**Kick-off memo: self-driving scrubber-dryer with disinfection**

Cleaning contractors in airports, malls and station halls can't staff their night and day shifts. They want a robot that scrubs and dries the floor, dusts it, and mists disinfectant while the public walks past. We will build 300 a year, priced in the middle of its market.

**Work**
- Scrub at least 580 mm wide and leave no water behind; dust at least 1,100 mm wide.
- Clean at 0.9 m/s or more, and climb 4 degree ramps fully loaded.
- Hold at least 45 L of clean water, 45 L of recovered water and 7 L of disinfectant. Rated liquid load: 78 kg.
- Release the mist at least 1.85 m above the floor.
- Scrub for two hours on a charge, from our customers' 24 V, 50 A chargers.

**Size**
- Turn round in a 2,100 mm aisle.
- Pass a 1,100 mm opening with the dusting attachment off.
- No higher than 2,300 mm.
- No more than 320 kg dry, for goods lifts.

**Safety and service**
- Stop before stairs, stop when the front touches someone, and have stop buttons within reach. We will submit it to IEC 63327.
- Staff must be able to push a dead robot away.
- Brushes change without tools. The battery changes without lifting a tank.

**Our shop**
We build cleaning machines in small series, mostly from sheet metal, with one assembly crew. At this volume we can't pay for hard tooling for the large covers or tanks.

# The design

## What the hall asks of the machine

I put the dry mass at 250 kg in the specification, but I now estimate 275 kg. I size on the heavier figure: 275 + 78 = 353 kg.

- **Ramp:** 353 × 9.81 × sin 4° = 242 N. Rolling at 2% adds 69 N, and I allow 150 N for brushes, blades and mop: 461 N in all.
- **Ramp foot and crest:** with 730 mm between axle and castor contact, the floor under the brushes departs by tan 4° × 410 × 320 / 730 = 13 mm, up or down.
- **Tail over a crest:** the floor falls 378 × tan 4° = 26 mm under the rear blade.

## Layout: what goes where

| Choice | Taken | Alternative | Why it loses |
|---|---|---|---|
| Drive | Two rear wheels, front castor | One steered drive wheel in the nose | The centre of mass is about 240 mm ahead of the axle (estimate). The nose carries a third of the weight, so 461 N needs a grip of 0.40 there, against 0.20 at the rear |
| Scrubbing | Two 320 mm discs | One 580 mm disc | Its friction, about 284 × 0.5 × 0.24 = 34 N m, would turn the robot aside; two discs turn against each other and cancel it |
| Brush pressure | The deck's own weight | Deck held rigidly at a set height | A 13 mm dip would lift the brushes off |
| Clean water | U-shaped tank that is also flanks and back | Box tank behind covers | Two more large covers to tool and fit |

The recovery tank stands between the U's lobes, above the battery. Electronics sit ahead of a bulkhead under a drip roof, away from the water.

## Moving 353 kg, and stopping it

Each 230 mm wheel needs 461 × 0.115 / 2 = 26.5 N m. Its 300 W motor with 30:1 planetary gear gives 30 N m rated and 65 peak. At 84 rpm the robot runs at 1.0 m/s.

If the axle takes the whole weight, a wheel carries about 1,750 N. The tyre's middle lies 13.5 mm outside that of the outer bearing, which then sees 1,750 × 51.5 / 38 = 2.4 kN. A 6205 bears 7.8 kN at rest.

Two 40 × 40 × 2 rails carry the load between axle and castor. With all of it at the centre of mass that is 3,463 N × 0.24 × 0.49 / 0.73 = 558 N m, or 80 MPa without counting the chassis plate; S235 yields at 235. Shocks and the welds' fatigue have still to be worked out.

The brakes hold 2 × 30 = 60 N m a wheel. If the tyres grip, that is 2.95 m/s², so 0.17 m from full speed on the level, plus reaction time. On a wet floor they may slide, which is to be tested. The front drop sensors see the floor about 500 mm ahead of the castor. Red levers release the brakes for pushing, and a switch on each bars driving until both are back.

## Keeping brushes and blades on the floor

**Deck.** Parallel links keep it level. The actuator's lower pin runs in a slot with 54 mm of travel, so at work the deck can sink 35 mm or rise 19. Its estimated 29 kg puts 142 N on each brush. Friction takes about 142 × 0.5 × 0.13 = 9 N m of the motor's 15. Lifting takes 284 N of the actuator's 1,100.

**Squeegee.** It is 830 mm wide behind a 646 mm scrubbed path. It trails on a kingpin, swings 30 degrees each way and rocks 1.5 degrees. A rope lifts it, and at work the rope hangs slack by 15 mm. That lets the blade sink 15 × 448 / 145 = 46 mm, more than the crest's 26. Lifting about 8 kg takes 8 × 9.81 × 370 / 145 = 200 N of 1,100.

**Mop.** It is 1,220 mm wide on two arms and follows the floor by its weight. Two plungers hold it up.

## Water, vacuum and mist

Below its full switch the recovery tank holds 384 × 460 × 312 mm = 55 L, or about 52 L less its flutes. The flutes and 8 mm walls stiffen it against the fan, and a relief valve opens at 8 kPa. That the HDPE neither buckles nor creeps inward isn't shown: its deflection has to be worked out, and a warm tank held at that vacuum. A float ball shuts the fan's inlet if the switch fails.

A two-part mould can't draw kiss-offs across the clean tank's lobes, so eight welded rods tie the walls.

The mist box and mast stand on the lid. The lid goes over centre when it opens, so its gas spring locks at any angle, up to 1,500 N. Fully open, it acts 81 mm from the hinge and holds 121 N m; lid, box and mast must be weighed and their moment, with a push on the mast, compared with that.

## Making 300 a year with few hard tools

| Pieces | Material | Process | What it asks of the shape |
|---|---|---|---|
| Frame, bulkhead, racks | S235 | Laser-cut, bent, sawn tube; welded, powder-coated | Flat plates, few bends |
| Deck, squeegee top, ribs, bands | Stainless 304 | Laser-cut, flanged or rolled | One thickness a piece |
| Skirts, battery hatch | Aluminium 5052 | Laser-cut, bent | Flanges for screws |
| Shafts, housings; pins | C45; mostly stainless 304 | Turned | Steps in one axis |
| Wheels, brush hubs | Aluminium 6061 | Turned, broached | Through keyways |
| Tanks, lid | HDPE | Rotationally moulded | Wide radii; inserts welded in later |
| Shell, nose, console; face | ABS; PC | Vacuum-formed, routed | Draft, open backs |
| Pods, crown, caps, lamp holders | ABS | Injection-moulded | Small enough for modest moulds |
| Blades | Natural rubber | Cut from sheet | Flat strips; the squeegee's two are then curved over a form |

Motors, actuators, castor, battery, fan, pumps, sensors and computer are bought.

## Wires and hoses across moving joints

Most cables that leave the dry bay pass through seven grommets in the bulkhead, with loops to deck and lid. Those to bumper, sonars, marker lamps and drop sensors go down through openings in the chassis plate. The 38 mm suction hose must follow the squeegee's lift, sink and swing. Each lead into the mist box has its own gland.

## Building it, and getting back in

1. Weld and coat the frame; fit squeegee lift, water line, drives, castor and boom.
2. Hang the finished deck; fit the electronics.
3. Lower in the recovery tank with its fan; close nose, shell and lid.
4. Slide the clean tank on from behind; add skirts, console and handle.
5. Slide the battery in through the tank's tunnel, connect and clamp it, and close the hatch.
6. Add mist module, wheels, brushes, squeegee and mop.

A battery change undoes only step 5, with the suction hose pulled off the squeegee and held aside. Brushes hang on magnets, and three screw heads drive each.

## Check against the brief

| Target | Verdict |
|---|---|
| Scrub 580 mm | Missed: 646 mm overall, but the discs stand 6 mm apart; whether splayed bristles close that strip is to be tested. As drawn they don't: one disc must stand ahead, so that the paths overlap, on a longer deck, for which the room between bumper and wheels must be checked |
| No water left | To be tested; the blade overlaps the path by 92 mm a side |
| Dust 1,100 mm | Met: about 1,220 mm over the yarn loops, 1,100 over the pad |
| 0.9 m/s; 4° ramp | Speed met by calculation: 1.0 m/s. On the ramp the torque suffices, 26.5 of 30 N m, but the tyres run ahead of the squeegee and need a grip of 0.20 in the wet; measure it before the tread is chosen |
| 45 / 45 / 7 L | About 55 / 52 / 8 L; confirm by filling |
| 78 kg of liquid | Met for one fill: 55 + 8 = 63 kg |
| Mist at 1.85 m | Met: 2.08 m |
| Mist among the public | Open: dose and droplet size must be worked out against the disinfectant's exposure limits, then measured in the air |
| Two hours | Brushes 750, fan 500, drives 219 N × 1 m/s / 0.6 = 365, mist 150, the rest about 170: 4,800 Wh / 1,935 W = 2.5 h; to be tested |
| 24 V, 50 A charger | Met only if the charger has a pilot contact and a 29.2 V profile; the socket stays dead without the pilot. Do the customers' chargers have both? If not, the robot's charging circuit must be changed to take them |
| 2,100 mm aisle | Met in size: bumper corner sweeps 1,844 mm; the scanners' fields must leave it free to turn |
| 1,100 mm opening | Met in size: a swung squeegee reaches 474 mm from centre; the same fields must let it through |
| 2,300 mm high | Met: 2,089 mm |
| 320 kg dry | Met on the 275 kg estimate; weigh the first |
| Stairs, touch, IEC 63327 | Touch missed, the rest to be tested. At full speed the robot runs on at least 170 mm behind a 28 mm deep edge. Safety-rated scanners must replace the lidars and slow it before contact; they stand taller, so their fit, fields and cost have to be worked out |
| Stop buttons | Met: the console's two can't be reached from the nose, so the front shell has one on each side, 860 mm above the floor |
| Pushing by hand | To be tested |
| Brush and battery changes | Met: brushes pull off their magnets by hand; the 268 mm wide battery slides out through the tank's 284 mm tunnel |
| Price | Not costed: parts, moulds and hours at 300 a year must be added up and compared with rival machines before release |

Trade-offs I accept or must still close:

- Squeegee and mop are wider than the bumper, so route planning must allow for them. They can strike feet beside it. The scanners see shins, not feet, so their stopping field must reach a foot's length past the mop's sweep. From the nose they can't see its ends swing out in turns, so the rear needs scanners too, and room for them beside wheels and hoses.
- On a 4° crest the mop can sink 26 mm where the floor falls 36, so it leaves the floor briefly. The stop slots in its arms must be lengthened, to let it drop 6 degrees instead of 4.
- The mop comes off with tools.
- At 1 L/min a tank lasts 55 minutes. Refilling before draining puts 55 + 52 + 8 = 115 kg aboard, above the rating, so operators must drain first. Some won't, so I have frame, drives and brakes proved at 390 kg before release. On the ramp a wheel then needs 493 × 0.115 / 2 = 28.4 of its 30 N m.
- The open lid lays the mast back to 709 mm behind the axle, at head height where the lid release is pressed. That button must move to the lid pull and be worked from the flank: from the nose, the open lid is out of reach. The lid is a closed hollow, so the button's seat and its cable's way past the hinge have to be worked out.
- The control board's two actuator bridges can't carry their 3 A limit for long. Strokes last up to about 8 s, but they need more cooling or a larger part.

The model that follows doesn't have the scanners, the moved lid release, the staggered discs, the mop's longer slots or the stronger actuator bridges yet. These, the charger question, the mist's dose, the costing, the 390 kg proof and the other sums and tests left open above hold up its release.

design.py (build123d, millimetres) builds the pieces and their assembly, and ends with product, the parts list, where each made piece names the folder of its shop programs. Part 1 of 7:

FILE: design.py
"""Autonomous scrubber-dryer with a mist mast. The nose points to -y; the origin lies on the floor under the drive axle."""
import functools
import itertools
import math

from build123d import *


UP, DOWN, LEFT, RIGHT, FORE, AFT = (0, 0, 1), (0, 0, -1), (1, 0, 0), (-1, 0, 0), (0, -1, 0), (0, 1, 0)
SIDES = (1, -1)
STRETCH = 0.94  # a rubber hose's or grommet's bore, as a share of what it grips
CLEAR = {3: 3.4, 4: 4.5, 5: 5.5, 6: 6.6, 8: 9, 10: 11}  # clearance holes, ISO 273 medium

# Skin: one hood runs up the front and back over the top
SPINE = [(-891, 300), (-823, 1105), (-538, 1305), (260, 1305)]  # its centre line (y, z)
BROW_R, CROWN_R = 170, 220
CREASE, CHAMFER_MID, CHAMFER_END, CREASE_R = (228, 20), (289, 80), (338, 150), 60  # its section (x, depth)
SHELL_WALL, COVER_WALL, FACE_WALL, BOND, GAP = 4, 3.5, 3, 0.1, 4
SEAM_Y, SEAM_Z, VEE_Y = -570, 1187, -600  # where shell, tank and lid meet
SHELL_SIDE, SHELL_TAPER = [(330, 300), (319, 800), (289, 1340)], 5  # (x, z) at the seam; degrees in plan
SLOT_Z = (337, 372)  # lidar slot
FACE_OUTLINE = [(188, 468, 30), (232, 590, 150), (232, 1220, 8), (110, 1247, 400)]  # (x, z, r)
FACE_LAP = 12
SCOOP_Y, SCOOP_FLOOR, SCOOP_RIM = -824, [(88, 596, 25), (62, 915, 25)], [(250, 545, 60), (215, 960, 60)]
BADGE_Z, BADGE_SIZE, BADGE_T = 676, 90, 1
WINDOW_T, LENS_T = 2, 6
CAMERA_WINDOW, SIDE_WINDOW = (55, 17, 2), (96, 29, 8)  # half width, half height, corner radius
LAMPS = [(162, 968), (139, 495)]  # (x, z)
LENS_OUTLINE = [(-46, -10, 5.5), (34, -10, 9), (50, 10, 5.5), (-43, 10, 5.5)]  # corners for a 12 mm cutter
POD_OUTLINE, POD_SPLIT, POD_RISE, POD_BORDER = [(70, 912, 20), (113, 1005, 40), (108, 1300)], (-775, 1136), 8, 11
CROWN_PLAN = [(111, -820), (109, -620, 16)]
MOULD_WALL, EYE_WALL, EYE_OPENING = 3, 4, (80, 18)
CUP_WALL, CAMERA_BACK, CLAMP_T, CLAMP_SCREW_X = 2, 31.5, 1.5, 51  # the cameras' cups
POD_WINDOW = (124, 186, 1024)  # opening in the face behind the pod: width, height, z
HEAD_Y, HEAD_Z = -700, 1226  # top sensor head
HEAD_SCREW_X, HEAD_PIN_Y, HEAD_PIN_D, HEAD_PLUG_D, HEAD_WAY_D = 20, 24, 4, 16, 56  # two pins clock it; its screws and plug are reached through the face
NOSE_FRONT, NOSE_CREASE, NOSE_MID, NOSE_CORNER, NOSE_REAR = -886, (205, -870), (266, -830), (313, -772), (331, -572)
NOSE_Z, NOSE_LEDGE, DRAFT = 87, 34, 1.3
NOSE_NOTCH = [(-668, 60), (-640, 256, 45), (-540, 256), (-540, 60)]
SONAR_Z, SONAR_PITCH, SONAR_X, SONAR_SIDE_Y, SONAR_SKIRT_Y = 272, 26, (103, 290), -673, (-300, -20)
MARKER_REAR_Y, SENSOR_D, SENSOR_HOLE, NOSE_STAY_AT = 62, 18, 18.5, (220, 180)
DROP_AT, DROP_WINDOW, DROP_HOLE = (260, 188), (50, 28, 243), 24  # the drop sensors' windows: (x, z); width, height and bow; the hole behind
DROP_DIP, DROP_SPREAD, DROP_SENSOR, DROP_BACK = 25, 8, (20, 32, 44), 22  # they see the floor 500 ahead of the castor, in the wheels' tracks
REAR_SONAR_AT, REAR_DROP_AT, REAR_DROP_DIP = (180, 262), (290, 130, 245), 75  # (x, z) in the skirts' backs; the drop sensors see the floor 195 behind the wheels
BUMPER_Z, BUMPER_H, BUMPER_DEEP, BUMPER_END, BUMPER_CAP = 68, 34, 28, -662, 20
PORT_Y, PORT_Z, PORT_SIZE, PORT_D = -690, 700, (96, 128), 40  # charging flap, on the right side
SHELL_STOP_AT = (-670, 860)  # a stop button on each side of the front shell (y, z)

# Clean water tank: a U that forms the flanks and the back
FLOOR_Z, TANK_WALL, BAY_X, BAY_Y = 322, 6, 250, 60
TANK_FLANK, TANK_PLAN = [(327, 280), (301, 1212, 40), (263, 1260)], [(350, -700), (350, 66), (273, 210)]
TANK_BACK = [(122, 945, 18), (122, 865, 40), (92, 800, 20), (178, 768, 20), (178, FLOOR_Z, 18)]
TANK_EDGE_R, SKIRT_CORNER = 14, 70
WAIST, WAIST_Y, WAIST_RUN = [(340, 765), (280, 810, 25), (340, 920)], 130, 6  # a scallop over each bulge: its section (x, z) at that y, and the degrees by which it runs out forward
BEADS, BEAD_W, BEAD_FLOOR, BEAD_R = [(478, 14), (680, 14), (880, 8), (1060, 8)], 64, 24, 25  # beads in the inner walls (z, depth)
TIE_D, TIE_AT, SHORT_TIE_AT, SHORT_TIE_L = 30, [(-290, 410), (-270, 590), (-90, 560)], (-450, 560), 63  # (y, z) in each lobe: ties in place of kiss-offs, which a mould of two halves can't draw
TUNNEL_X, TUNNEL_TOP, TUNNEL_R = 142, 620, 30  # the battery slides out through the tank's back
HATCH_X, HATCH_TOP, HATCH_SCREW_X, HATCH_SCREW_Z = 185, 650, 170, (370, 590)  # the hatch over that tunnel
LID_SEAM = [(SEAM_Y + GAP, SEAM_Z), (-490, 1224), (-340, 1245), (-74, 1245)]
CONSOLE_SEAM = [(-74, 1130), (36, 945)]
BULGE_X, BULGE_REAR = 335, 178
BULGE_FOOT = [(-495, 200), (-400, 750, 170), (20, 812, 60), (230, 720), (230, 200)]
BULGE_TOP = [(-395, 200), (-312, 690, 130), (20, 745, 60), (230, 665), (230, 200)]
ARCH_X = 342
ARCH_FOOT = [(-262, 200), (-195, 505, 110), (20, 528, 60), (230, 520), (230, 200)]
ARCH_TOP = [(-222, 200), (-165, 478, 90), (20, 498, 60), (230, 490), (230, 200)]
DRAIN_D, DRAIN_X, DRAIN_Z, DRAIN_TOP = 36, -215, 370, 820  # the clean water's drain hose is clear and shows its level, from floor to filler
DRAIN_SOCKET, DRAIN_THREAD, DRAIN_REACH, DRAIN_TAIL = 42, 33.2, 66, (22, 52)  # each drain leaves by a G1 socket and a swivel elbow: its reach, and its tail from and to
DIRTY_AT, DIRTY_TOP, DIRTY_HOLDER_Z, DIRTY_BEND = (-306, -537), 1130, 1080, 110  # the dirty water's drain hose stands in the right flank
RECESS_X, RECESS_FOOT, RECESS_NOTCH = -284, 620, 760  # its recess opens to the front
RECESS_REAR = [(-500, RECESS_FOOT), (-500, 1010), (-478, 1040), (-478, 1400)]
POCKET, POCKET_X, POCKET_FRONT = (-425, 425), -290, -528  # low pocket in the right flank: rear and top; a bent panel forms its floor and front
SKIRT_X, FENDER_X, FENDER_Y, SKIRT_T, SKIRT_REAR, SKIRT_END_X, SKIRT_Z, WHEEL_ARCH_R = 332, 340, -238, 2, 168, 145, 252, 123

# Lid, console and what stands on them
LID_WALL, PLINTH_Z, PLINTH_X, PLINTH_Y = 5, 1340, 142, -445
LID_FRONT = [(CREASE[0], 530), (308, 506)]  # (x, radius about the hinge)
CONSOLE_Y, CONSOLE_BACK = -66, 200
CONSOLE_PROFILE = [(-120, 1400), (-40, 1400), (CONSOLE_BACK, 1160, 20), (CONSOLE_BACK, 1045, 20), (100, 915), (-120, 895)]
CONSOLE_PLAN = [(308, -120), (234, CONSOLE_BACK + 10, 50)]
SIDE_POD = ((322, 25, 1055), (0.9, -0.275, -0.32), (0, 0.76, -0.65))  # centre, normal and long axis of its window
BEACON_X, BEACON_Y, BEACON_Z, STUD_L = 265, 28, 1300, 12
CAP_WAY = (-48, 60, 1230, 1274, 18)  # opening in the console under the left corner cap: y and z from and to, corner radius
CORNER_FRONT = [(196, 1272), (226, BEACON_Z, 6), (300, BEACON_Z, 10), (306, 1236, 10), (246, 1170)]
CORNER_SIDE = [(-62, 1150), (-56, BEACON_Z, 8), (80, BEACON_Z, 12), (88, 1150)]
HANDLE_X, HANDLE_D, HANDLE_R, HANDLE_TOP, HANDLE_BAR = 280, 25, 75, (62, 1268), (CONSOLE_BACK + 52, 1135)
WEB_X, PAD, PAD_Z, PAD_SCREW_Z = 172, (44, 90, 8), 1100, (1068, 1108)  # two webs carry handle and console
EAR_X, EAR_SCREW = 274, (-40, 1195)  # the console's side screws (y, z), and the insert that holds their ears
MIST_Y, MIST_W, MIST_L, MIST_R, MIST_TOP = -243, 236, 326, 20, 1642
MAST_D, HUB_D, HUB_Z, HUB_H = 75, 86, 1893, 140
ARM_D, ARM_RISE, ARM_ROOT, ARM_TIP, ARM_Z, ARM_TURN = 25, 30, 32, 220, 1968, 17
WHEEL_D, TYRE_X, TYRE_W = 230, 258, 62

# Frame
PLATE_T, PLATE_X, RAIL, RAIL_X, RAIL_Y = 5, 326, 40, 232, (-640, 150)  # RAIL_X: the rails' inner faces
PLATE_Z, AXLE_Z = FLOOR_Z - PLATE_T, WHEEL_D / 2
BULKHEAD_Y, BULKHEAD_T, WALL_T, BACK_T = SEAM_Y, 4, 3, 6
CHEEK_X, HANGER_X = 60, 26.5  # inner faces of the castor cheeks and of the squeegee hangers
POST, POSTS = 25, [(150, -838), (-150, -838), (274, -705), (-274, -705)]
SHELF_Z, SHELF_X, SHELF_JOINT, BACK_Y = 730, RAIL_X - WALL_T, -72, -67.5
RACK_POST, RACK_POST_Y = (15, 30, 858), -55  # it carries the handle's push down to the chassis
CASTOR_Y, CASTOR_H, CASTOR_D, CASTOR_TRAIL = -765, 132, 100, 35
LIDAR_X, LIDAR_Y, BAFFLE_Y, BAFFLE_T = 232, -752, -826, 1.5
BULKHEAD_TOP, ROOF_T, ROOF_FALL, ROOF_L = (288, 1140), 2, 12, 82  # the roof sheds what runs through the lid's seam to the wet side
FOOT_SCREW, HOOK_AT, HOOK_H, HOOK_DROP = (264, -658), (250, 1025), 50, 14  # the front shell hangs on two pegs (x, z), and two screws (x, y) hold it from below

# Wheel drives; z runs outward from the axle plate's outer face
AXLE_T, DRIVE_PCD, DRIVE_FLANGE, DRIVE_PILOT, DRIVE_RATIO = 8, 96, 116, 62, 30
BEARING, BEARING_Z, SEAL_Z, HOUSING_END = (25, 52, 15), (-2, 36), 52.5, 60  # 6205-2RS
WHEEL_SEAT, RIM_D = (62, 86), 206
MOTOR_END, BRAKE_L, BRAKE_PCD = -160, 32, 66
RELEASE_Z, RELEASE_L, RELEASE_RISE, RELEASE_TURN = (-186, -176), 190, 25, 20  # the brake's hand release: its groove, its lever and its throw

# Brush deck, drawn raised
DECK_LIFT, DECK_Z, DECK_T, DECK_X, DECK_Y = 80, 145, 3, 330, (-598, -218)
DECK_FLOAT, DECK_SINK = 54, 35  # the lugs' slot: at work the deck lies on the floor by its weight, free to sink 35 and rise 19
DECK_STROKE = DECK_LIFT + DECK_SINK
BRUSH_X, BRUSH_Y, BRUSH_D, BRUSH_PCD, FEED_R = 163, -410, 320, 118, 88
HUB_FACE, HUB_PCD, MAGNET = -17, 72, (12, 8)  # the brush hangs on magnets and is driven by three screw heads
BLADE_T, STRAP_T, BLADE_Y, BLADE_SCREW_Z = 4, 2, (-625, -195), 120
LINK_Y, LINK_Z, LINK_RUN, LINK_T, PIN_D = -660, (155, 220), 160, 6, 12
LINK_L, CARRIER_Y = math.hypot(LINK_RUN, DECK_LIFT / 2), LINK_Y + LINK_RUN
LINK_X = CHEEK_X + PLATE_T + 1.4  # a bush's flange and 0.4 of play
PIN_GRIP = LINK_X + LINK_T + 0.3
BUFFER_H, RAM_Y, RAM_Z = 20, -540, (235, 495)  # the lift actuator's two eyes

# Squeegee and mop
LIFT_AT, LIFT_ANGLE, KING_Y, SWING, STOP_R, SPRING_Y, SPRING_Z = (-70, 165), 8.5, 45, 30, 55, 240, 76
BOOM_W, BOOM_H, BOOM_Y, EYE_Y, STOP_D, SWING_T = 50, 40, (-95, 125), KING_Y + STOP_R, 15, 6
STOP_PLAY = 1.5  # on each side of the stop pin in its slot, so that only the slot's ends touch it
KING_BUSH, STOP_SEAT, ROCK = (30, 34, 14, 42, 2), 25, 1.5  # the boom's pin rocks in one hanger's slot, so that both tips stay on the floor
PITCH_GAP, PITCH_SCREWS = 2, (104, (322, 354))  # four set screws give the blades their pitch
SUPPORT_AT, SUPPORT_D, BLADE_FLEX, GUARD_Z = (90, 268), 36, 6, 240  # the support wheels land when the blades have bent so far
PULL_Y, PULL_Z, PULL_OUT, PULL_CLOSED, PULLEY_R = -215, 288, 35, 155, 20  # lift actuator and its rope
PULL_TRAVEL = 50  # at work the actuator runs right out: the rope hangs slack, and the blades follow the floor over a ramp's crest
ROPE_D, ROPE_BALL_D, ROPE_SCREW_L, ROPE_EYE_T, ROPE_EYE_L, FORK_W = 3, 8, 14, 5, 48, 16  # the rope has a swaged ball in the stop pin, and a swaged eye in the rod's fork
FORK_Y = PULL_Y + PULL_CLOSED + PULL_OUT
FRONT_ARC, REAR_ARC = (-374, 704), (-186, 564)  # centre y and radius of the faces that the blades lie on
RIB_T, RIB_Z, TOP_T, SQUEEGEE_X, RIB_X = 4, (24, 52), 4, 415, 370
BAND_SCREW_X, BAND_SCREW_Z, PORT_AT, KNOB_AT, ROLLER_AT = (-340, -180, 40, 180, 340), 37, 354, (130, 340), (402, 208)
SQUEEGEE_TOP = RIB_Z[1] + TOP_T
MOP_PIVOT, MOP_Y, MOP_L, MOP_Z, MOP_LIFT, MOP_STOP_R, MOP_ARM_T = (138, 200), 512, 1220, (22, 42), 12, 34, 8
MOP_SINK, MOP_CATCH_R, MOP_CATCH_D = 4, 36, 5.2  # it may follow the floor 26 down; a plunger ahead of each pivot holds it up
MOP_KNEE_Y = 450  # the lifted squeegee's end rollers swing under the arms, ahead of their knees

# Recovery tank, fan, battery and lid gear
RECOVERY_X, RECOVERY_Y, RECOVERY_TOP, MOUTH = 200, (-556, -80), 1237, (300, 216, -220)
RECOVERY_WALL, RELIEF_AT, RELIEF_D = 8, (85, 1190), 32  # the relief valve keeps the vacuum under 8 kPa
FLUTE_R, FLUTE_DEEP, FLUTE_Z = 30, 16, (850, 980, 1100)  # they hold the walls against the fan's vacuum
STACK, STACK_D, STACK_TOP, INLET_Z, HOSE_BORE = (-100, -255), 40, 1172, 1085, 38
INLET_L, INLET_SLOPE, BEND_SEAT, BEND_SOCKET = 116, 45, 10, 22  # three pipes and two bends lift the inlet's lip 37 above the level at which the float shuts
CONNECTOR_D, CONNECTOR_FLANGE, CONNECTOR_GASKET, CONNECTOR_SEAT = 52, 72, 2, 8  # the tank connector that carries the stack
SPRAY_X, SPRAY_FRONT, SPRAY_Z, SPRAY_BOLTS = -52, -290, (1015, 1216), (-73, (1110, 1190))  # the plate between inlet and fan intake
INSERT_D, INSERT_L, INSERT_HEAD = 14, 16, 20  # blind inserts, spin-welded flush into the mouldings: the mould takes none
RIVET_NUT_D, SLIDING_HOLE = 9, 14  # the tanks swell and shrink in wide holes
FAN_BOSS, FAN_MOUNT, FAN_PCD = 8, 15, 160
SCREEN_GROOVE = (-29, -33)  # the float screen snaps into it
FLOAT_D, FLOAT_SEAT, CAGE_Y, CAGE_SEAT_Z, CAGE_PIN_Z, CAGE_WINDOW_D, SOCKET_DEEP = 48, 34, 66, -30, -146, 28, 24
BATTERY, BATTERY_Y, BATTERY_PLAY, HOOP_Y = (268, 520, 220), -200, 6, (-390, -40)  # it slides in under two hoops
CHARGE_VOLTS = 29.2  # its eight cells at 3.65 V
BATTERY_STOP_H, BATTERY_PAD_T, BATTERY_CLAMP_GAP, BATTERY_FOOT_AT = 45, 6, 22, (60, 28)  # two screwed feet (x, height), set within 8 either way, press it against a rubber pad
BATTERY_FRONT, BATTERY_REAR = BATTERY_Y - BATTERY[1] / 2, BATTERY_Y + BATTERY[1] / 2
CANISTER, CANISTER_Y, CANISTER_NECK = (330, 106, 270), -6, (50, 110)  # the two necks' diameter and x
FILL_TAIL_D, FILL_TAIL_L, FILL_CUFF_D, FILL_CUFF_L = 25, 30, 31, 40  # the fill hose is clamped on a tail at each end
FILLER_D, OVERFLOW_WAY, OVERFLOW_HOLE = 40, ((-180, 42), (-170, -160)), 18  # the overflow passes the canister's shelf and the chassis in grommets
EXHAUST_TURN, EXHAUST_REACH, FAN_OUTLET = 75, 277, (100, 52)
HINGE_AT, HINGE_X, HINGE_HOLES, HINGE_SCREW_Z, LID_OPEN = (-68, 1312), 90, (26, 9), 1280, 90
STAY_X, STAY_LOW, STAY_HIGH = 217, (-120, 905), (-170, 1224)
STAY_STROKE, STAY_EYE, STAY_LUG_T, STAY_LUG_R, STAY_SCREW_AT = 200, 10, 4, 12, (17, 48)  # its upper eye sits in a clevis, on a plate with four screws
CLEVIS_W = STAY_EYE + 1 + 2 * STAY_LUG_T
WATER_X, WATER_Z, WATER_FLANGE, TEE_Y, FILTER_Y, PUMP_Y, SOLENOID_Y = 90, 264, 3.5, 124, 36, -98, -226
VALVE_X, VALVE_Y, OUTLET_BEND_X, OUTLET_BEND_R, WATER_HOSE_D = 203, 93, 146, 100, 22  # each lobe of the tank has its outlet; their hoses meet in a tee under the rear cross tube
ISOLATOR_AT, ISOLATOR_WAY = (-478, 372), -262
BOARD, BOARD_AT, BOARD_RISE = (160, 110), (-110, 845), 10
BOARD_ROWS = (  # the control board's plugs, along its lower and its upper edge
    ("supply", "deck", "squeegee", "water pump", "solenoid", "drivers", "clean level", "sonars", "markers", "keyed"),
    ("atomiser", "blower", "feed pump", "beacon", "lamps", "computer", "dirty level", "basin level", "canister level", "stop"),
)
BOARD_PLUGS = {name: (14 * (k - 4.5), y) for row, y in zip(BOARD_ROWS, (-46, 46)) for k, name in enumerate(row)}
UNITS = {  # bought units on the bulkhead: width, height, depth, places (x, z)
    "computer": (230, 160, 60, [(10, 1020)]),
    "modem": (70, 90, 26, [(-170, 1010)]),
    "safety relay": (150, 76, 45, [(120, 850)]),
    "motor driver": (180, 120, 42, [(-120, 680), (120, 680)]),
    "fan driver": (100, 76, 36, [(-170, 520)]),
    "charge relay": (44, 90, 44, [(-264, 680)]),
    "converter": (70, 76, 30, [(-50, 520), (50, 520)]),
    "contactor": (70, 80, 70, [(170, 520)]),
    "main fuse": (90, 36, 32, [(150, 415)]),
    "branch fuses": (110, 36, 32, [(0, 418)]),
    "return bar": (90, 36, 26, [(-150, 415)]),
}


# ---------------------------------------------------------------- drawing aids

BASE = (Align.CENTER, Align.CENTER, Align.MIN)


def at(x, y, z, way=UP, across=None):
    """A place whose z axis points that way."""
    return Plane((x, y, z), across or (LEFT if abs(Vector(way).normalized().X) < 0.7 else AFT), way).location


def grid(xs, ys):
    return [(x, y) for x in xs for y in ys]


def both(v):
    return (v, -v)


def ring(pcd, count, start=0):
    return [(pcd / 2 * math.cos(a), pcd / 2 * math.sin(a)) for k in range(count) for a in [math.radians(start + 360 * k / count)]]


def mirrored(half):
    """A whole outline from its +x half."""
    return [*half, *[(-p[0], *p[1:]) for p in reversed(half)]]


def outline(points, plane=Plane.XY, inset=0):
    """A polygon of (u, v) or (u, v, corner radius)."""
    with BuildSketch(plane) as shape:
        Polygon(*[p[:2] for p in points], align=None)
        for u, v, r in (p for p in points if len(p) > 2):
            fillet(shape.vertices().sort_by_distance((u, v, 0))[0], r)
        if inset:
            offset(amount=-inset, kind=Kind.INTERSECTION)
    return shape.sketch


def strip(line, t, r, plane=Plane.XY):
    """The section of a sheet t thick, bent along a centre line with inside radius r, or that which a point gives."""
    points = [Vector(p[:2]) for p in line]
    ways = [(b - a).normalized() for a, b in zip(points, points[1:])]
    faces = {1: [], -1: []}
    for k, p in enumerate(points):
        a, b = ways[max(k - 1, 0)], ways[min(k, len(ways) - 1)]
        mitre, turn = Vector(-a.Y - b.Y, a.X + b.X) / (1 + a.dot(b)), a.cross(b).Z
        for side, face in faces.items():
            q = p + mitre * (side * t / 2)
            face.append((q.X, q.Y, (*line[k], r)[2] + t * (turn * side < 0)) if abs(turn) > 1e-6 else (q.X, q.Y))
    return outline(faces[1] + faces[-1][::-1], plane)


def block(x0, x1, y0, y1, z0, z1, mode=Mode.ADD):
    with Locations(((x0 + x1) / 2, (y0 + y1) / 2, (z0 + z1) / 2)):
        Box(abs(x1 - x0), abs(y1 - y0), abs(z1 - z0), mode=mode)


def boss(d, z0, z1, places=((0, 0),), mode=Mode.ADD):
    """Cylinders from z0 to z1 at points or places."""
    with Locations(*places), Locations((0, 0, (z0 + z1) / 2)):
        Cylinder(d / 2, abs(z1 - z0), mode=mode)


def bore(d, z0, z1, places=((0, 0),)):
    boss(d, z0, z1, places, Mode.SUBTRACT)


def turned(profile):
    """Revolves a profile of (diameter, z) or (diameter, z, corner radius) about z."""
    revolve(outline([(p[0] / 2, *p[1:]) for p in profile], Plane.XZ), Axis.Z)


def sharp_edges(shape, angle):
    """The edges whose faces meet at more than that angle."""
    beside = {}
    for face in shape.faces():
        for edge in face.edges():
            beside.setdefault(edge, []).append(face)
    return [edge for edge, (a, *b) in beside.items() if b and a.normal_at(edge @ 0.5).get_angle(b[0].normal_at(edge @ 0.5)) > angle]


def on_skin(skin, start, way):
    """The place where a line meets a skin, square to it and level."""
    point, normal = min(skin.find_intersection_points(Axis(start, way)), key=lambda hit: (hit[0] - Vector(start)).length)
    return Plane(point, Vector(UP).cross(normal), normal).location


def behind(place, inner, across):
    """Where a flat face so far across meets a curved wall's inner skin, behind a place on the outside."""
    plane = Plane(place)
    hits = [on_skin(inner, plane.from_local_coords(p), -plane.z_dir).position for p in ring(across, 12)]
    return place * Pos(0, 0, min(plane.to_local_coords(hit).Z for hit in hits))


def insert_seats(places):
    bore(INSERT_D, -INSERT_L, 1, places)
    with Locations(*places), Locations((0, 0, 1)):
        Cone(0, INSERT_HEAD / 2 + 1, INSERT_HEAD / 2 + 1, align=(Align.CENTER, Align.CENTER, Align.MAX), mode=Mode.SUBTRACT)


# ---------------------------------------------------------------- the skin; w moves each face inward


@functools.cache
def hood(w):
    """Crowned front, slope and top, with the broad chamfers at both sides."""
    with BuildLine(Plane.YZ) as spine:
        FilletPolyline(*SPINE, radius=(BROW_R, CROWN_R))
    foot, knee = (Vector(0, *p) for p in SPINE[:2])
    with BuildPart() as skin:
        with BuildSketch(Plane(foot, LEFT, knee - foot)) as section:
            with BuildLine():
                ThreePointArc((-CREASE[0], CREASE[1]), (0, 0), CREASE)
                for s in SIDES:
                    ThreePointArc(*[(s * x, depth) for x, depth in (CREASE, CHAMFER_MID, CHAMFER_END)])
                Line(CHAMFER_END, (-CHAMFER_END[0], CHAMFER_END[1]))
            make_face()
            fillet(section.vertices().group_by(Axis.Y)[0], CREASE_R)
            if w:
                offset(amount=-w, kind=Kind.INTERSECTION)
        sweep(path=spine.wire())
        extrude(outline([(-760, 290), (-700, 1050), (-500, 1180), (250, 1180), (250, 290)], Plane.YZ), 345, both=True)
    return skin.part


@functools.cache
def shell_skin(w):
    taper = math.tan(math.radians(SHELL_TAPER))
    with BuildPart() as skin:
        add(hood(w))
        block(-400, 0, -950, SEAM_Y + 30, SLOT_Z[1] - 30, 1400, Mode.INTERSECT)
        with BuildSketch(Plane.XZ.offset(-SEAM_Y - 40)):  # the flank, which closes in toward the nose
            with BuildLine():
                flank = ThreePointArc(*[(w - x - 40 * taper, z) for x, z in SHELL_SIDE])
                Polyline(flank @ 1, (-450, SHELL_SIDE[2][1]), (-450, SHELL_SIDE[0][1]), flank @ 0)
            make_face()
        extrude(amount=400, dir=(taper, -1, 0), mode=Mode.SUBTRACT)
        fillet([e for e in skin.faces().sort_by(Axis.X)[0].edges() if e.center().Z > SLOT_Z[1] and e.center().Y < SEAM_Y + 29], 20 - w)
        mirror(about=Plane.YZ)
    return skin.part


def lid_front():
    """The front shell's joint with the lid, seen from above."""
    return outline(mirrored([(CREASE[0], VEE_Y), (298, SEAM_Y), (360, SEAM_Y), (360, 100)]), Plane.XY.offset(1100))


@functools.cache
def face_skin(w):
    """The hood behind the shell's window, with its scoop."""
    with BuildPart() as skin:
        add(hood(SHELL_WALL + BOND + w))
        grown = lambda rim: mirrored([(x + 0.16 * w, z + 0.43 * w * up, r + 0.3 * w) for (x, z, r), up in zip(rim, (-1, 1))])
        loft([outline(grown(rim), Plane.XZ.offset(-y - w)) for rim, y in ((SCOOP_FLOOR, SCOOP_Y), (SCOOP_RIM, SCOOP_Y - 52))], ruled=True, mode=Mode.SUBTRACT)
        creases = lambda: [e for e in sharp_edges(skin.part, 4) if abs(e.center().X) < 225 and e.center().Y < SCOOP_Y + w + 0.1 and 500 < e.center().Z < 980]
        fillet([e for e in creases() if abs(e.center().Y - SCOOP_Y - w) < 0.1], 10 + w)
        fillet(creases(), 14 - w)
    return skin.part


def nose_plan(w, z, rear=NOSE_REAR[1]):
    slope = (NOSE_REAR[0] - NOSE_CORNER[0]) / (NOSE_REAR[1] - NOSE_CORNER[1])
    end = (NOSE_REAR[0] + slope * 100, NOSE_REAR[1] + 100)
    with BuildSketch(Plane.XY.offset(z)) as plan:
        with BuildLine():
            ThreePointArc((-NOSE_CREASE[0], NOSE_CREASE[1]), (0, NOSE_FRONT), NOSE_CREASE)
            for s in SIDES:
                ThreePointArc(*[(s * x, y) for x, y in (NOSE_CREASE, NOSE_MID, NOSE_CORNER)])
                Line(*[(s * x, y) for x, y in (NOSE_CORNER, end)])
            Line(end, (-end[0], end[1]))
        make_face()
        fillet(plan.vertices().group_by(Axis.Y)[0], 90)
        fillet([v for v in plan.vertices() if abs(v.Y - NOSE_CORNER[1]) < 1], 45)
        if w:
            offset(amount=-w, kind=Kind.INTERSECTION)
        with Locations((0, rear)):
            Rectangle(900, 400, align=(Align.CENTER, Align.MIN), mode=Mode.SUBTRACT)
    return plan.sketch


@functools.cache
def nose_skin(w):
    top, foot, rear = SLOT_Z[0] - w, NOSE_Z - 10, NOSE_REAR[1] + 10
    with BuildPart() as skin:
        extrude(nose_plan(w, top, rear), foot - top, taper=-DRAFT)
        fillet([e for e in skin.edges().group_by(Axis.Z)[-1] if e.center().Y < NOSE_REAR[1]], 8 - w)
    return skin.part


def flank_recesses(w):
    """In the right flank: the drain hose's recess, the notch that it comes through, and the low pocket."""
    with BuildPart() as recess:
        extrude(outline([(-700, 1400), (-700, RECESS_FOOT), *RECESS_REAR], Plane.YZ.offset(RECESS_X + w), -w), -120)
        block(RECESS_X, -200, -700, RECESS_REAR[0][0] + w, RECESS_FOOT - w, RECESS_NOTCH + w)
        fillet([e for e in sharp_edges(recess.part, 20) if e.center().Y > -699 and not (abs(e.center().X - RECESS_X - w) < 0.1 and e.center().Z < RECESS_NOTCH + w + 0.1)], 7 + w)
    with BuildPart() as pocket:
        extrude(outline([(-700, 200), (POCKET[0], 200), (*POCKET, 14), (-700, POCKET[1])], Plane.YZ.offset(-200), -w), -200)
    return [recess.part, pocket.part]


def bay_room(w):
    """Between the tank's lobes; the beads run along it, the way that the mould's core is drawn."""
    bead = ((0, -BEAD_W / 2), (1, -BEAD_FLOOR / 2), (1, BEAD_FLOOR / 2), (0, BEAD_W / 2))
    side = [(BAY_X, 200), *[(BAY_X + sunk * deep, z + up, BEAD_R) for z, deep in BEADS for sunk, up in bead], (BAY_X, 1400)]
    with BuildPart() as room:
        extrude(outline(mirrored(side), Plane.XZ.offset(700), -w), 700 + BAY_Y + w, dir=AFT)
        fillet([e for e in room.edges().group_by(Axis.Y)[-1] if abs(e.center().X) > 1], 12 + w)
    return room.part


def waists(w):
    scallops = []
    for s in SIDES:
        section = outline([(s * x, *rest) for x, *rest in WAIST], Plane.XZ.offset(-WAIST_Y), -w)
        scallops.append(extrude(section, 340, dir=Vector(FORE).rotate(Axis.Z, s * WAIST_RUN), mode=Mode.PRIVATE))
    return scallops


@functools.cache
def tank_skin(w):
    front, knee, ridge, top = LID_SEAM
    side = [(front[0], FLOOR_Z, 18), (*front, 18), (*knee, 200), (*ridge, 200), (*top, 18), (*CONSOLE_SEAM[0], 30), (*CONSOLE_SEAM[1], 20), *TANK_BACK]
    plan = outline(mirrored(TANK_PLAN), inset=w)
    with BuildPart() as haunches:  # the bulge over each wheel, and the arch on it
        for s in SIDES:
            for foot, face, x0, x1 in ((BULGE_FOOT, BULGE_TOP, BULGE_X - 30, BULGE_X), (ARCH_FOOT, ARCH_TOP, ARCH_X - 10, ARCH_X)):
                loft([outline(edge, Plane.YZ.offset(s * (x - w)), w / 6) for edge, x in ((foot, x0), (face, x1))], ruled=True)
        extrude(plan, 1400, mode=Mode.INTERSECT)
    with BuildPart() as skin:
        extrude(outline(mirrored(TANK_FLANK), Plane.XZ, w), 700, both=True)
        extrude(plan, 1400, mode=Mode.INTERSECT)
        fillet([e for e in skin.edges() if e.length > 800 and 100 < e.center().Y < BULGE_REAR], 30 - w)
        add(haunches.part)
        extrude(outline(side, Plane.YZ, w), 400, both=True, mode=Mode.INTERSECT)
        fillet(sharp_edges(skin.part, 40), TANK_EDGE_R - w)
        add(bay_room(w), mode=Mode.SUBTRACT)
        extrude(outline(mirrored([(TUNNEL_X, 200), (TUNNEL_X, TUNNEL_TOP, TUNNEL_R)]), Plane.XZ, -w), 300, dir=AFT, mode=Mode.SUBTRACT)
        fillet(sharp_edges(skin.part, 60), TANK_EDGE_R - w)
        add(flank_recesses(w), mode=Mode.SUBTRACT)
        fillet([e for e in sharp_edges(skin.part, 30) if e.center().X < -BAY_X + 1 and e.center().Y < POCKET[0] + w + 1], 10 - w)
        add(waists(w), mode=Mode.SUBTRACT)
    return skin.part


@functools.cache
def lid_skin(w):
    front, knee, ridge, top = [(y, z + GAP) for y, z in LID_SEAM]
    crease, corner = [(x, r - 1.05 * w) for x, r in LID_FRONT]  # undercut, so that it swings clear of the front shell
    with BuildPart() as skin:
        add(hood(w))
        loft([outline(mirrored([(PLINTH_X + grow - w, PLINTH_Y - grow + w, 30 + grow - w), (PLINTH_X + grow - w, 0)]), Plane.XY.offset(z))
            for z, grow in ((1270, 6), (PLINTH_Z - w, 0))], ruled=True)
        extrude(outline([(-640, front[1] - 36), (*knee, 200), (*ridge, 200), top, (top[0], 1400), (-640, 1400)], Plane.YZ, w), 320, both=True, mode=Mode.INTERSECT)
        revolve(outline(mirrored([(*crease, CREASE_R), corner, (corner[0], 0)]), Plane((0, *HINGE_AT), LEFT, DOWN)), Axis((0, *HINGE_AT), LEFT), mode=Mode.INTERSECT)
        ahead = lambda: [e for e in sharp_edges(skin.part, 30) if e.center().Y < top[0] - w - 1]
        fillet([e for e in ahead() if abs(e.center().X) < PLINTH_X + 8 and 1285 < e.center().Z < 1320], 6 + w)  # the plinth's foot
        fillet(ahead(), 9 - w)
        fillet(sharp_edges(skin.part, 30), 8 - w)
    return skin.part


@functools.cache
def console_skin(w):
    with BuildPart() as skin:
        extrude(outline(CONSOLE_PROFILE, Plane.YZ, w), 400, both=True)
        extrude(outline(mirrored(CONSOLE_PLAN), inset=w), 1500, mode=Mode.INTERSECT)
        add(hood(w).rotate(Axis((0, CONSOLE_Y, SPINE[-1][1]), RIGHT), DRAFT), mode=Mode.INTERSECT)
        fillet([e for e in sharp_edges(skin.part, 8) if e.center().Y > CONSOLE_Y - 40 and e.center().Z > CONSOLE_SEAM[1][1] - 20], 14 - w)
    return skin.part


# ---------------------------------------------------------------- places that holes and screws share

DRIVES = [at(s * RAIL_X, 0, AXLE_Z, (s, 0, 0), UP) for s in SIDES]
FLIP = Rot(180, 0, 0)
DRIVE_BOLTS = [Pos(*p, -AXLE_T - 10) * FLIP for p in ring(DRIVE_PCD, 4, 45)]
BRAKE_SCREWS = [Pos(*p, MOTOR_END - BRAKE_L) * FLIP for p in ring(BRAKE_PCD, 3)]
ENCODER_SCREWS = [Pos(*p, MOTOR_END - BRAKE_L - 3) * FLIP for p in ring(46, 2, 90)]
CASTOR_HOLES = grid(both(40), (CASTOR_Y - 30, CASTOR_Y + 30))
LIDAR_SCREWS = [at(s * LIDAR_X + x, LIDAR_Y, PLATE_Z, DOWN) for s in SIDES for x in both(18)]
BAFFLE_SCREWS = [at(x, BAFFLE_Y + 18, FLOOR_Z + BAFFLE_T) for x in both(110)]
NOSE_SCREWS = [at(s * x, y, SLOT_Z[0]) for s in SIDES for x, y in ((110, -859), (300, -735), (306, -590))]
SKIRT_SCREWS = [at(s * 308, y, PLATE_Z - SKIRT_T, DOWN) for s in SIDES for y in (-520, -340, -150, 60)]
FOOT_SCREWS = [at(s * FOOT_SCREW[0], FOOT_SCREW[1], PLATE_Z, DOWN) for s in SIDES]
HOOK_PEGS = [at(x, BULKHEAD_Y, HOOK_AT[1], FORE) for x in both(HOOK_AT[0])]
TANK_FLOOR_SCREWS = [at(s * x, y, PLATE_Z, DOWN) for s in SIDES for x, y in ((283, -390), (283, -175), (283, 75))]
TANK_PEGS = [at(s * x, BULKHEAD_Y + BULKHEAD_T, z, FORE) for s in SIDES for x, z in ((283, 520), (267, 960))]  # screw heads that enter the bulkhead
SHELF_SCREWS = [at(x, y, SHELF_Z) for x, y in grid(both(SHELF_X - POST / 2), (-520, -300))]
RECOVERY_SCREWS = [at(x, y, SHELF_Z - WALL_T, DOWN) for x, y in grid(both(150), (-440,)) + grid(both(80), (-125,)) + [(0, -380), (70, -250)]]
FAN_MOUNTS = [Pos(STACK[0] + x, STACK[1] + y, SHELF_Z - WALL_T) * FLIP for x, y in ring(FAN_PCD, 3, EXHAUST_TURN)]
EXHAUST_AT = tuple(Vector(STACK) + Vector(FORE).rotate(Axis.Z, EXHAUST_TURN) * EXHAUST_REACH)[:2]
BATTERY_SCREWS = [at(x, y, FLOOR_Z + 2) for x, y in grid(both(BATTERY[0] / 2 + BATTERY_PLAY + 22), HOOP_Y)]
BATTERY_BOLTS = [at(x, BATTERY_REAR + BATTERY_CLAMP_GAP + 20, FLOOR_Z + PLATE_T) for x in both(110)]
BATTERY_FEET = [at(x, BATTERY_REAR, FLOOR_Z + BATTERY_FOOT_AT[1], AFT) for x in both(BATTERY_FOOT_AT[0])]
HATCH_SCREWS = [at(x, BULGE_REAR + SKIRT_T, z, AFT) for x, z in grid(both(HATCH_SCREW_X), HATCH_SCREW_Z)]
CANISTER_SCREWS = [at(x, CANISTER_Y, SHELF_Z + 2) for x in both(CANISTER[0] / 2 + 22)]
WATER_SCREWS = [at(WATER_X + x, y, PLATE_Z - WATER_FLANGE, DOWN) for y in (FILTER_Y, PUMP_Y, SOLENOID_Y) for x in both(42)]
UNIT_SCREWS = [at(x + s * (w / 2 + 7), BULKHEAD_Y - 3, z + up, FORE) for w, h, _, spots in UNITS.values() for x, z in spots for s in SIDES
    for up in (both(h / 2 - 15) if h > 100 else (0,))]
BOARD_HOLES = grid(both(BOARD[0] / 2 - 6), both(BOARD[1] / 2 - 6))
BOARD_PLACE = at(BOARD_AT[0], BULKHEAD_Y - BOARD_RISE, BOARD_AT[1], FORE)
BUFFERS = grid(both(35), (RAM_Y, -350))
BRUSHES = [Pos(s * BRUSH_X, BRUSH_Y, DECK_Z) for s in SIDES]
BRUSH_BOLTS = [Pos(*p, -DECK_T) * FLIP for p in ring(BRUSH_PCD, 4, 45)]
BLADE_SCREW_Y = (-560, -460, -360, -260)
LINK_PINS = [at(0, y, z + rise, LEFT) for y, rise in ((LINK_Y, 0), (CARRIER_Y, DECK_LIFT / 2)) for z in LINK_Z]
LINKS = [at(s * LINK_X, LINK_Y, z, (s, 0, 0), (0, LINK_RUN, DECK_LIFT / 2)) for z in LINK_Z for s in SIDES]
HANGER_BOLTS = [at(HANGER_X + PLATE_T, y, z, LEFT) for y, z in ((PULL_Y, PULL_Z), (PULL_Y + 131, PULL_Z - 21), (EYE_Y - PULLEY_R, PULL_Z - PULLEY_R))]
HINGE_SPOTS, BACK_SPOTS = ([x + d for x in both(HINGE_X) for d in both(half)] for half in HINGE_HOLES)
STAY_BOLT, STAY_PIN = at(RAIL_X + PLATE_T, *STAY_LOW, LEFT), at(STAY_X + CLEVIS_W / 2, *STAY_HIGH, LEFT)
LID_UNDER = LID_SEAM[3][1] + GAP
STAY_BRACKET_SCREWS = [at(STAY_X + x, STAY_HIGH[0] + y, LID_UNDER - PLATE_T, DOWN) for x, y in grid(*map(both, STAY_SCREW_AT))]
MIST_SCREWS = [at(x, y, PLINTH_Z + 2) for x, y in grid(both(MIST_W / 2 + 9), (MIST_Y - 110, MIST_Y + 110))]
COVER_SCREWS = [at(x, MIST_Y + y, MIST_TOP) for x, y in grid(both(MIST_W / 2 - 10), (-130, 0, 130)) + grid((0,), both(MIST_L / 2 - 10))]
SOCKET_SCREWS = [at(x, MIST_Y + y, MIST_TOP) for x, y in ring(106, 4, 45)]
BLOWER_Y = MIST_Y - 102  # at the front, where the liquid doesn't reach when the lid is open
BLOWER_SCREWS = [at(x, BLOWER_Y + y, MIST_TOP) for x, y in grid(both(25), both(25))]
MIST_PORTS = [at(MIST_W / 2, MIST_Y + y, z, LEFT) for y, z in ((125, 1432), (95, 1432), (125, 1400), (90, 1402))]  # atomiser, blower, feed, level switch
PANEL_SLOPE = Vector(0, CONSOLE_PROFILE[1][0] - CONSOLE_BACK, CONSOLE_PROFILE[1][1] - CONSOLE_PROFILE[2][1]).normalized()
PANEL = Plane(Vector(0, CONSOLE_BACK, CONSOLE_PROFILE[2][1]) + PANEL_SLOPE * 105, RIGHT, (0, PANEL_SLOPE.Z, -PANEL_SLOPE.Y)).location
PANEL_HOLES = [PANEL * Pos(*p) for p in ((150, -28), (-150, -28), (150, 42), (-200, 7))]  # two stop buttons, key switch, lid release
DOSING_PORT = PANEL * Pos(-150, 42)
SCREEN_SCREWS = [PANEL * Pos(x, y, -COVER_WALL) * FLIP for x, y in grid(both(75), both(37.5))]
WEB_MIDDLES = both(WEB_X + PLATE_T / 2)
PAD_HOLES = grid(both(13), [z - PAD_Z for z in PAD_SCREW_Z])
HANDLE_FEET = [at(x, CONSOLE_BACK, PAD_Z, AFT, RIGHT) for x in WEB_MIDDLES]
HANDLE_SCREWS = [foot * Pos(*p, PLATE_T) for foot in HANDLE_FEET for p in PAD_HOLES]
EAR_INSERTS = [at(x, LID_SEAM[3][0], EAR_SCREW[1], AFT) for x in both(EAR_X)]
FEED_PUMP = at(-118, BACK_Y + BACK_T, 1205, AFT)
SIDE_PODS = [Plane(*[(s * v[0], *v[1:]) for v in (SIDE_POD[0], SIDE_POD[2], SIDE_POD[1])]).location for s in SIDES]
FRONT_EYES = [at(0, -829, 1098, (0, -1, 0.35)), at(0, -857, 950, (0, -1, -0.3))]
HEAD_SCREWS = [at(x, HEAD_Y, HEAD_Z - MOULD_WALL, DOWN) for x in both(HEAD_SCREW_X)]
DRAIN = at(DRAIN_X, BULGE_REAR, DRAIN_Z, AFT, UP)
DRAIN_CLIPS = [at(DRAIN_X, BULGE_REAR, 690, AFT), at(RECESS_X, DIRTY_AT[1], DIRTY_HOLDER_Z, RIGHT)]
DIRTY_FROM, DIRTY_WAY, DIRTY_WAY_D = (-140, -510), (-525, 669), 56  # the hose leaves the tank's floor (x, y) and passes the rack's side (y, z)
DIRTY_OUTLET = at(*DIRTY_FROM, SHELF_Z, DOWN, Vector(DIRTY_AT) - Vector(DIRTY_FROM))
DRAIN_TAILS = [port * at(0, 0, DRAIN_REACH, LEFT) for port in (DIRTY_OUTLET, DRAIN)]
ISOLATOR = at(POCKET_X, *ISOLATOR_AT, RIGHT)
ISOLATOR_HOLES = ring(76, 2, 45)
POCKET_SCREWS = [at(POCKET_X + 16, y, FLOOR_Z + WALL_T) for y in (POCKET[0] - 15, POCKET_FRONT + 16)]
MOP_X = RAIL_X + 1


def arc_angle(arc, x):
    return math.degrees(math.asin(x / arc[1]))


def on_arc(arc, x, out):
    """A screw's place on a squeegee arc, out from the rib's face; it points the way that out does."""
    return Pos(0, arc[0], BAND_SCREW_Z) * Rot(0, 0, -arc_angle(arc, x)) * at(0, arc[1] + out, 0, AFT if out > 0 else FORE)


BAND_SCREWS = {arc: [on_arc(arc, x, s * (BLADE_T + STRAP_T)) for x in BAND_SCREW_X] for arc, s in ((FRONT_ARC, -1), (REAR_ARC, 1))}


@functools.cache
def sonar_places():
    nose = [on_skin(nose_skin(0), (s * x, -950, SONAR_Z), AFT) for s in SIDES for x in SONAR_X]
    nose += [on_skin(nose_skin(0), (s * 400, SONAR_SIDE_Y, SONAR_Z), (-s, 0, 0)) for s in SIDES]
    return nose + [at(s * x, y, SONAR_Z + 8, (s, 0, 0)) for s in SIDES for x, y in zip((SKIRT_X, FENDER_X), SONAR_SKIRT_Y)]


MARKERS = [at(s * FENDER_X, MARKER_REAR_Y, SONAR_Z + 8, (s, 0, 0)) for s in SIDES]
REAR_SONARS = [at(x, SKIRT_REAR, REAR_SONAR_AT[1], AFT) for x in both(REAR_SONAR_AT[0])]
REAR_EYES = [at(x, *REAR_DROP_AT[1:], Vector(AFT).rotate(Axis.X, -REAR_DROP_DIP)) for x in both(REAR_DROP_AT[0])]


def on_nose(x, z):
    return [on_skin(nose_skin(0), (s * x, -950, z), AFT) for s in SIDES]


def drop_frames():
    """At each drop sensor's window, upright, with -y the way that it looks."""
    return [Pos(place.position) * Rot(0, 0, s * DROP_SPREAD) for s, place in zip(SIDES, on_nose(*DROP_AT))]


DROP_EYE = Rot(DROP_DIP, 0, 0) * at(0, DROP_BACK, 0, FORE)
DROP_HOLES = [at(0, y, z, LEFT) for y, z in ((0, -10), (0, -36))]


@functools.cache
def lamp_places():
    return [on_skin(face_skin(FACE_WALL), (s * x, -950, z), AFT) * Pos(0, 0, -1.1) for x, z in LAMPS for s in SIDES]

def lens_places():
    turns = [Rot(0, 180 * (s < 0), 0) for _ in LAMPS for s in SIDES]
    return [place * Pos(0, 0, LENS_T / 2 + BOND) * turn for place, turn in zip(lamp_places(), turns)]


@functools.cache
def port_place():
    return on_skin(shell_skin(0), (-400, PORT_Y, PORT_Z), LEFT)


@functools.cache
def shell_stop_places():
    return [on_skin(shell_skin(0), (s * 400, *SHELL_STOP_AT), (-s, 0, 0)) for s in SIDES]


@functools.cache
def filler_place():
    return on_skin(tank_skin(0), (0, 142, 830), DOWN) * Pos(110, 0, 0)


@functools.cache
def pull_place():
    return on_skin(lid_skin(0), (0, -500, PLINTH_Z - 18), AFT)


# ---------------------------------------------------------------- covers


@functools.cache
def shell_blank():
    """The front shell as it comes off the forming tool."""
    with BuildPart() as blank:
        add(shell_skin(0))
        add(shell_skin(SHELL_WALL), mode=Mode.SUBTRACT)
        block(-400, 400, -950, SEAM_Y, SLOT_Z[1], 1400, Mode.INTERSECT)
    return blank.part


def face_window(lap=0):
    return outline(mirrored(FACE_OUTLINE), Plane.XZ.offset(580), -lap)


def make_front_shell():
    with BuildPart() as shell:
        add(shell_blank())
        extrude(face_window(), 350, mode=Mode.SUBTRACT)
        extrude(lid_front(), 300, mode=Mode.SUBTRACT)
        bore(PORT_D + 0.5, -8, 2, [port_place()])
        bore(22.5, -8, 2, shell_stop_places())
    return shell.part


@functools.cache
def face_blank():
    with BuildPart() as blank:
        add(face_skin(0))
        add(face_skin(FACE_WALL), mode=Mode.SUBTRACT)
        box = face_window(FACE_LAP).bounding_box()
        block(box.min.X, box.max.X, -950, VEE_Y - 4, box.min.Z, box.max.Z, Mode.INTERSECT)
    return blank.part


def face_openings():
    """Lamp windows and the opening behind the camera pod."""
    with BuildSketch(Plane.XZ.offset(700)) as openings:
        with Locations((0, POD_WINDOW[2])):
            RectangleRounded(*POD_WINDOW[:2], 12)
        for lens, s in zip(lens_places(), SIDES * len(LAMPS)):
            add(outline([(lens.position.X + s * u, lens.position.Z + v, r) for u, v, r in LENS_OUTLINE], inset=-1))
    return openings.sketch


FACE_PILOTS = [at(x, -850, z, FORE) for x, z in grid(both(78), (985, 1075))]  # they hold it on the router, behind the camera pod


def face_corners():
    """What is cut from the blank's two lower corners."""
    return [outline([(s * 140, 420), (s * 300, 420), (s * 300, 650), (s * 140, 650)], Plane.XZ.offset(580)) - face_window(FACE_LAP) for s in SIDES]


def make_face_panel():
    with BuildPart() as face:
        add(face_blank())
        for corner in face_corners():
            extrude(corner, 350, dir=FORE, mode=Mode.SUBTRACT)
        extrude(face_openings(), 250, mode=Mode.SUBTRACT)
        bore(HEAD_WAY_D, 1140, HEAD_Z, [(0, HEAD_Y)])  # under the crown
        bore(4.5, -60, 0, FACE_PILOTS)
    return face.part


def make_badge():
    with BuildPart() as badge:
        extrude(outline(mirrored([(BADGE_SIZE / 2, y, 2) for y in both(-BADGE_SIZE / 2)])), BADGE_T)
    return badge.part


def eye_housing(eye, front, base, deep, w):
    """A tapered hood behind a camera window; front and base are (half width, half height, corner radius)."""
    back = EYE_WALL * w / MOULD_WALL
    nose = [a + (b - a) * back / deep for a, b in zip(front, base)]
    return loft([outline(mirrored([(x, -y, r), (x, y, r)]), Plane(eye).offset(-z), w) for (x, y, r), z in ((nose, back), (base, deep))], ruled=True, mode=Mode.PRIVATE)


def window_seat(eye, x, y, r):
    """A recess with sloped sides, for a window of these half sizes."""
    return loft([outline(mirrored([(x, v, r) for v in both(-y)]), Plane(eye).offset(z), -grow) for z, grow in ((-WINDOW_T, 0.3), (1, 1.8))], ruled=True,
        mode=Mode.PRIVATE)


def shield(plan, w):
    """The raised shield down the middle of the face, with its low border; plan(inset) is its outline as a drafted prism."""
    with BuildPart() as border:
        add(plan(w))
        add(hood(w - 2), mode=Mode.INTERSECT)
    with BuildPart() as raised:
        add(plan(POD_BORDER + w))
        add(hood(w - POD_RISE), mode=Mode.INTERSECT)
        add(border.part)
    return raised.part


def split_plane(gap):
    """The seam between camera pod and crown, square to the face."""
    return Plane((0, *POD_SPLIT), LEFT, (0, 1, 1)).offset(gap)


def pod_plan(inset):
    return loft([outline(mirrored(POD_OUTLINE), Plane.XZ.offset(d), inset + draft) for d, draft in ((700, -3), (900, 2))], ruled=True, mode=Mode.PRIVATE)


def crown_plan(inset):
    return loft([outline(mirrored(CROWN_PLAN), Plane.XY.offset(z), inset + draft) for z, draft in ((1100, -1), (1300, 2))], ruled=True, mode=Mode.PRIVATE)


@functools.cache
def pod_skin(w):
    with BuildPart() as skin:
        add(shield(pod_plan, w))
        add(eye_housing(FRONT_EYES[0], (76, 24, 8), (102, 50, 8), 44, w))
        add(eye_housing(FRONT_EYES[1], (62, 24, 8), (80, 39, 8), 42, w))
        loft([outline(mirrored([(x, 1020 - y, 6), (x, 1020 + y, 6)]), Plane.XZ.offset(d - w), w) for x, y, d in ((100, 36, 815), (88, 22, 848))], ruled=True)  # grille band
        if not w:
            add([window_seat(eye, *CAMERA_WINDOW) for eye in FRONT_EYES], mode=Mode.SUBTRACT)
    return skin.part


def make_camera_pod():
    with BuildPart() as pod:
        add(pod_skin(0))
        add(pod_skin(MOULD_WALL), mode=Mode.SUBTRACT)
        add(hood(SHELL_WALL), mode=Mode.SUBTRACT)
        split(bisect_by=split_plane(0), keep=Keep.BOTTOM)
        with BuildSketch(Plane.XZ.offset(815)):
            with Locations(*[(0, (eye * Pos(0, 0, -EYE_WALL)).position.Z) for eye in FRONT_EYES]):
                RectangleRounded(*EYE_OPENING, 4)
            with Locations(*[(x, 1010) for x in range(-54, 55, 12)]):
                SlotOverall(12, 6, rotation=90)  # air slots
        extrude(amount=60, mode=Mode.SUBTRACT)
    return pod.part


@functools.cache
def crown_skin(w):
    with BuildPart() as skin:
        add(shield(crown_plan, w))
        loft([outline(mirrored([(x, HEAD_Y - x, x - 6), (x - 10, rear, 12)]), Plane.XY.offset(z), w) for x, rear, z in ((47, -626, 1140), (43, -632, HEAD_Z - w))], ruled=True)  # pedestal
        loft([outline(mirrored([(x, front, 5), (x, rear, 5)]), Plane.XY.offset(z), w) for x, front, rear, z in ((28, -666, -585, 1200), (21, -662, -651, HEAD_Z + 46 - w))], ruled=True)  # fairing behind the head
        loft([outline(mirrored([(x, front, 5), (x, HEAD_Y - 20)]), Plane.XY.offset(z), w) for x, front, z in ((28, -773, 1135), (26, -771, HEAD_Z - 26 - w))], ruled=True)  # block ahead of it
    return skin.part


def make_crown():
    with BuildPart() as crown:
        add(crown_skin(0))
        add(crown_skin(MOULD_WALL), mode=Mode.SUBTRACT)
        add(hood(SHELL_WALL), mode=Mode.SUBTRACT)
        split(bisect_by=split_plane(1), keep=Keep.TOP)
        bore(CLEAR[4], -MOULD_WALL, 1, HEAD_SCREWS)
        bore(HEAD_PIN_D + 0.1, HEAD_Z - 4, HEAD_Z, [(0, HEAD_Y + y) for y in both(HEAD_PIN_Y)])
        bore(HEAD_PLUG_D + 4, HEAD_Z - 4, HEAD_Z, [(0, HEAD_Y)])
    return crown.part


CUP_FLOOR, CUP_EARS = -EYE_WALL - CUP_WALL, grid(both(CLAMP_SCREW_X), (0,))


def cup_skin():
    with BuildPart() as skin:
        extrude(outline(mirrored([(47.6, y, 2.5) for y in both(-15.1)]), Plane.XY.offset(-EYE_WALL)), EYE_WALL - CAMERA_BACK, taper=-1)
        extrude(outline(mirrored([(EYE_OPENING[0] / 2 - 0.2, y, 4) for y in both(0.4 - EYE_OPENING[1] / 2)]), Plane.XY.offset(-EYE_WALL)), 1.5)  # pilot
        with BuildSketch(Plane.XY.offset(-CAMERA_BACK)):
            with Locations(*CUP_EARS):
                SlotOverall(10, 7)
        extrude(amount=9, taper=1)
    return skin.part


def make_camera_cup():
    """Its pilot enters the opening behind a camera window, and it is bonded there; the camera slides in from behind."""
    with BuildPart() as cup:
        add(cup_skin())
        extrude(outline(mirrored([(45.6, y) for y in both(-13.1)]), Plane.XY.offset(CUP_FLOOR)), -CAMERA_BACK - CUP_FLOOR, taper=-1, mode=Mode.SUBTRACT)
        extrude(outline(mirrored([(38, y, 2.5) for y in both(-7)]), Plane.XY.offset(CUP_FLOOR)), 4, taper=1, mode=Mode.SUBTRACT)
        with BuildSketch(Plane.XY.offset(-CAMERA_BACK)):
            with Locations(*CUP_EARS):
                Circle(1.25)
        extrude(amount=9, taper=0.7, mode=Mode.SUBTRACT)
    return cup.part


def make_camera_clamp():
    with BuildPart() as clamp:
        extrude(outline(mirrored([(CLAMP_SCREW_X + 5, y, 4) for y in both(-10)])), CLAMP_T)
        bore(12, 0, CLAMP_T)
        bore(3.2, 0, CLAMP_T, CUP_EARS)
    return clamp.part
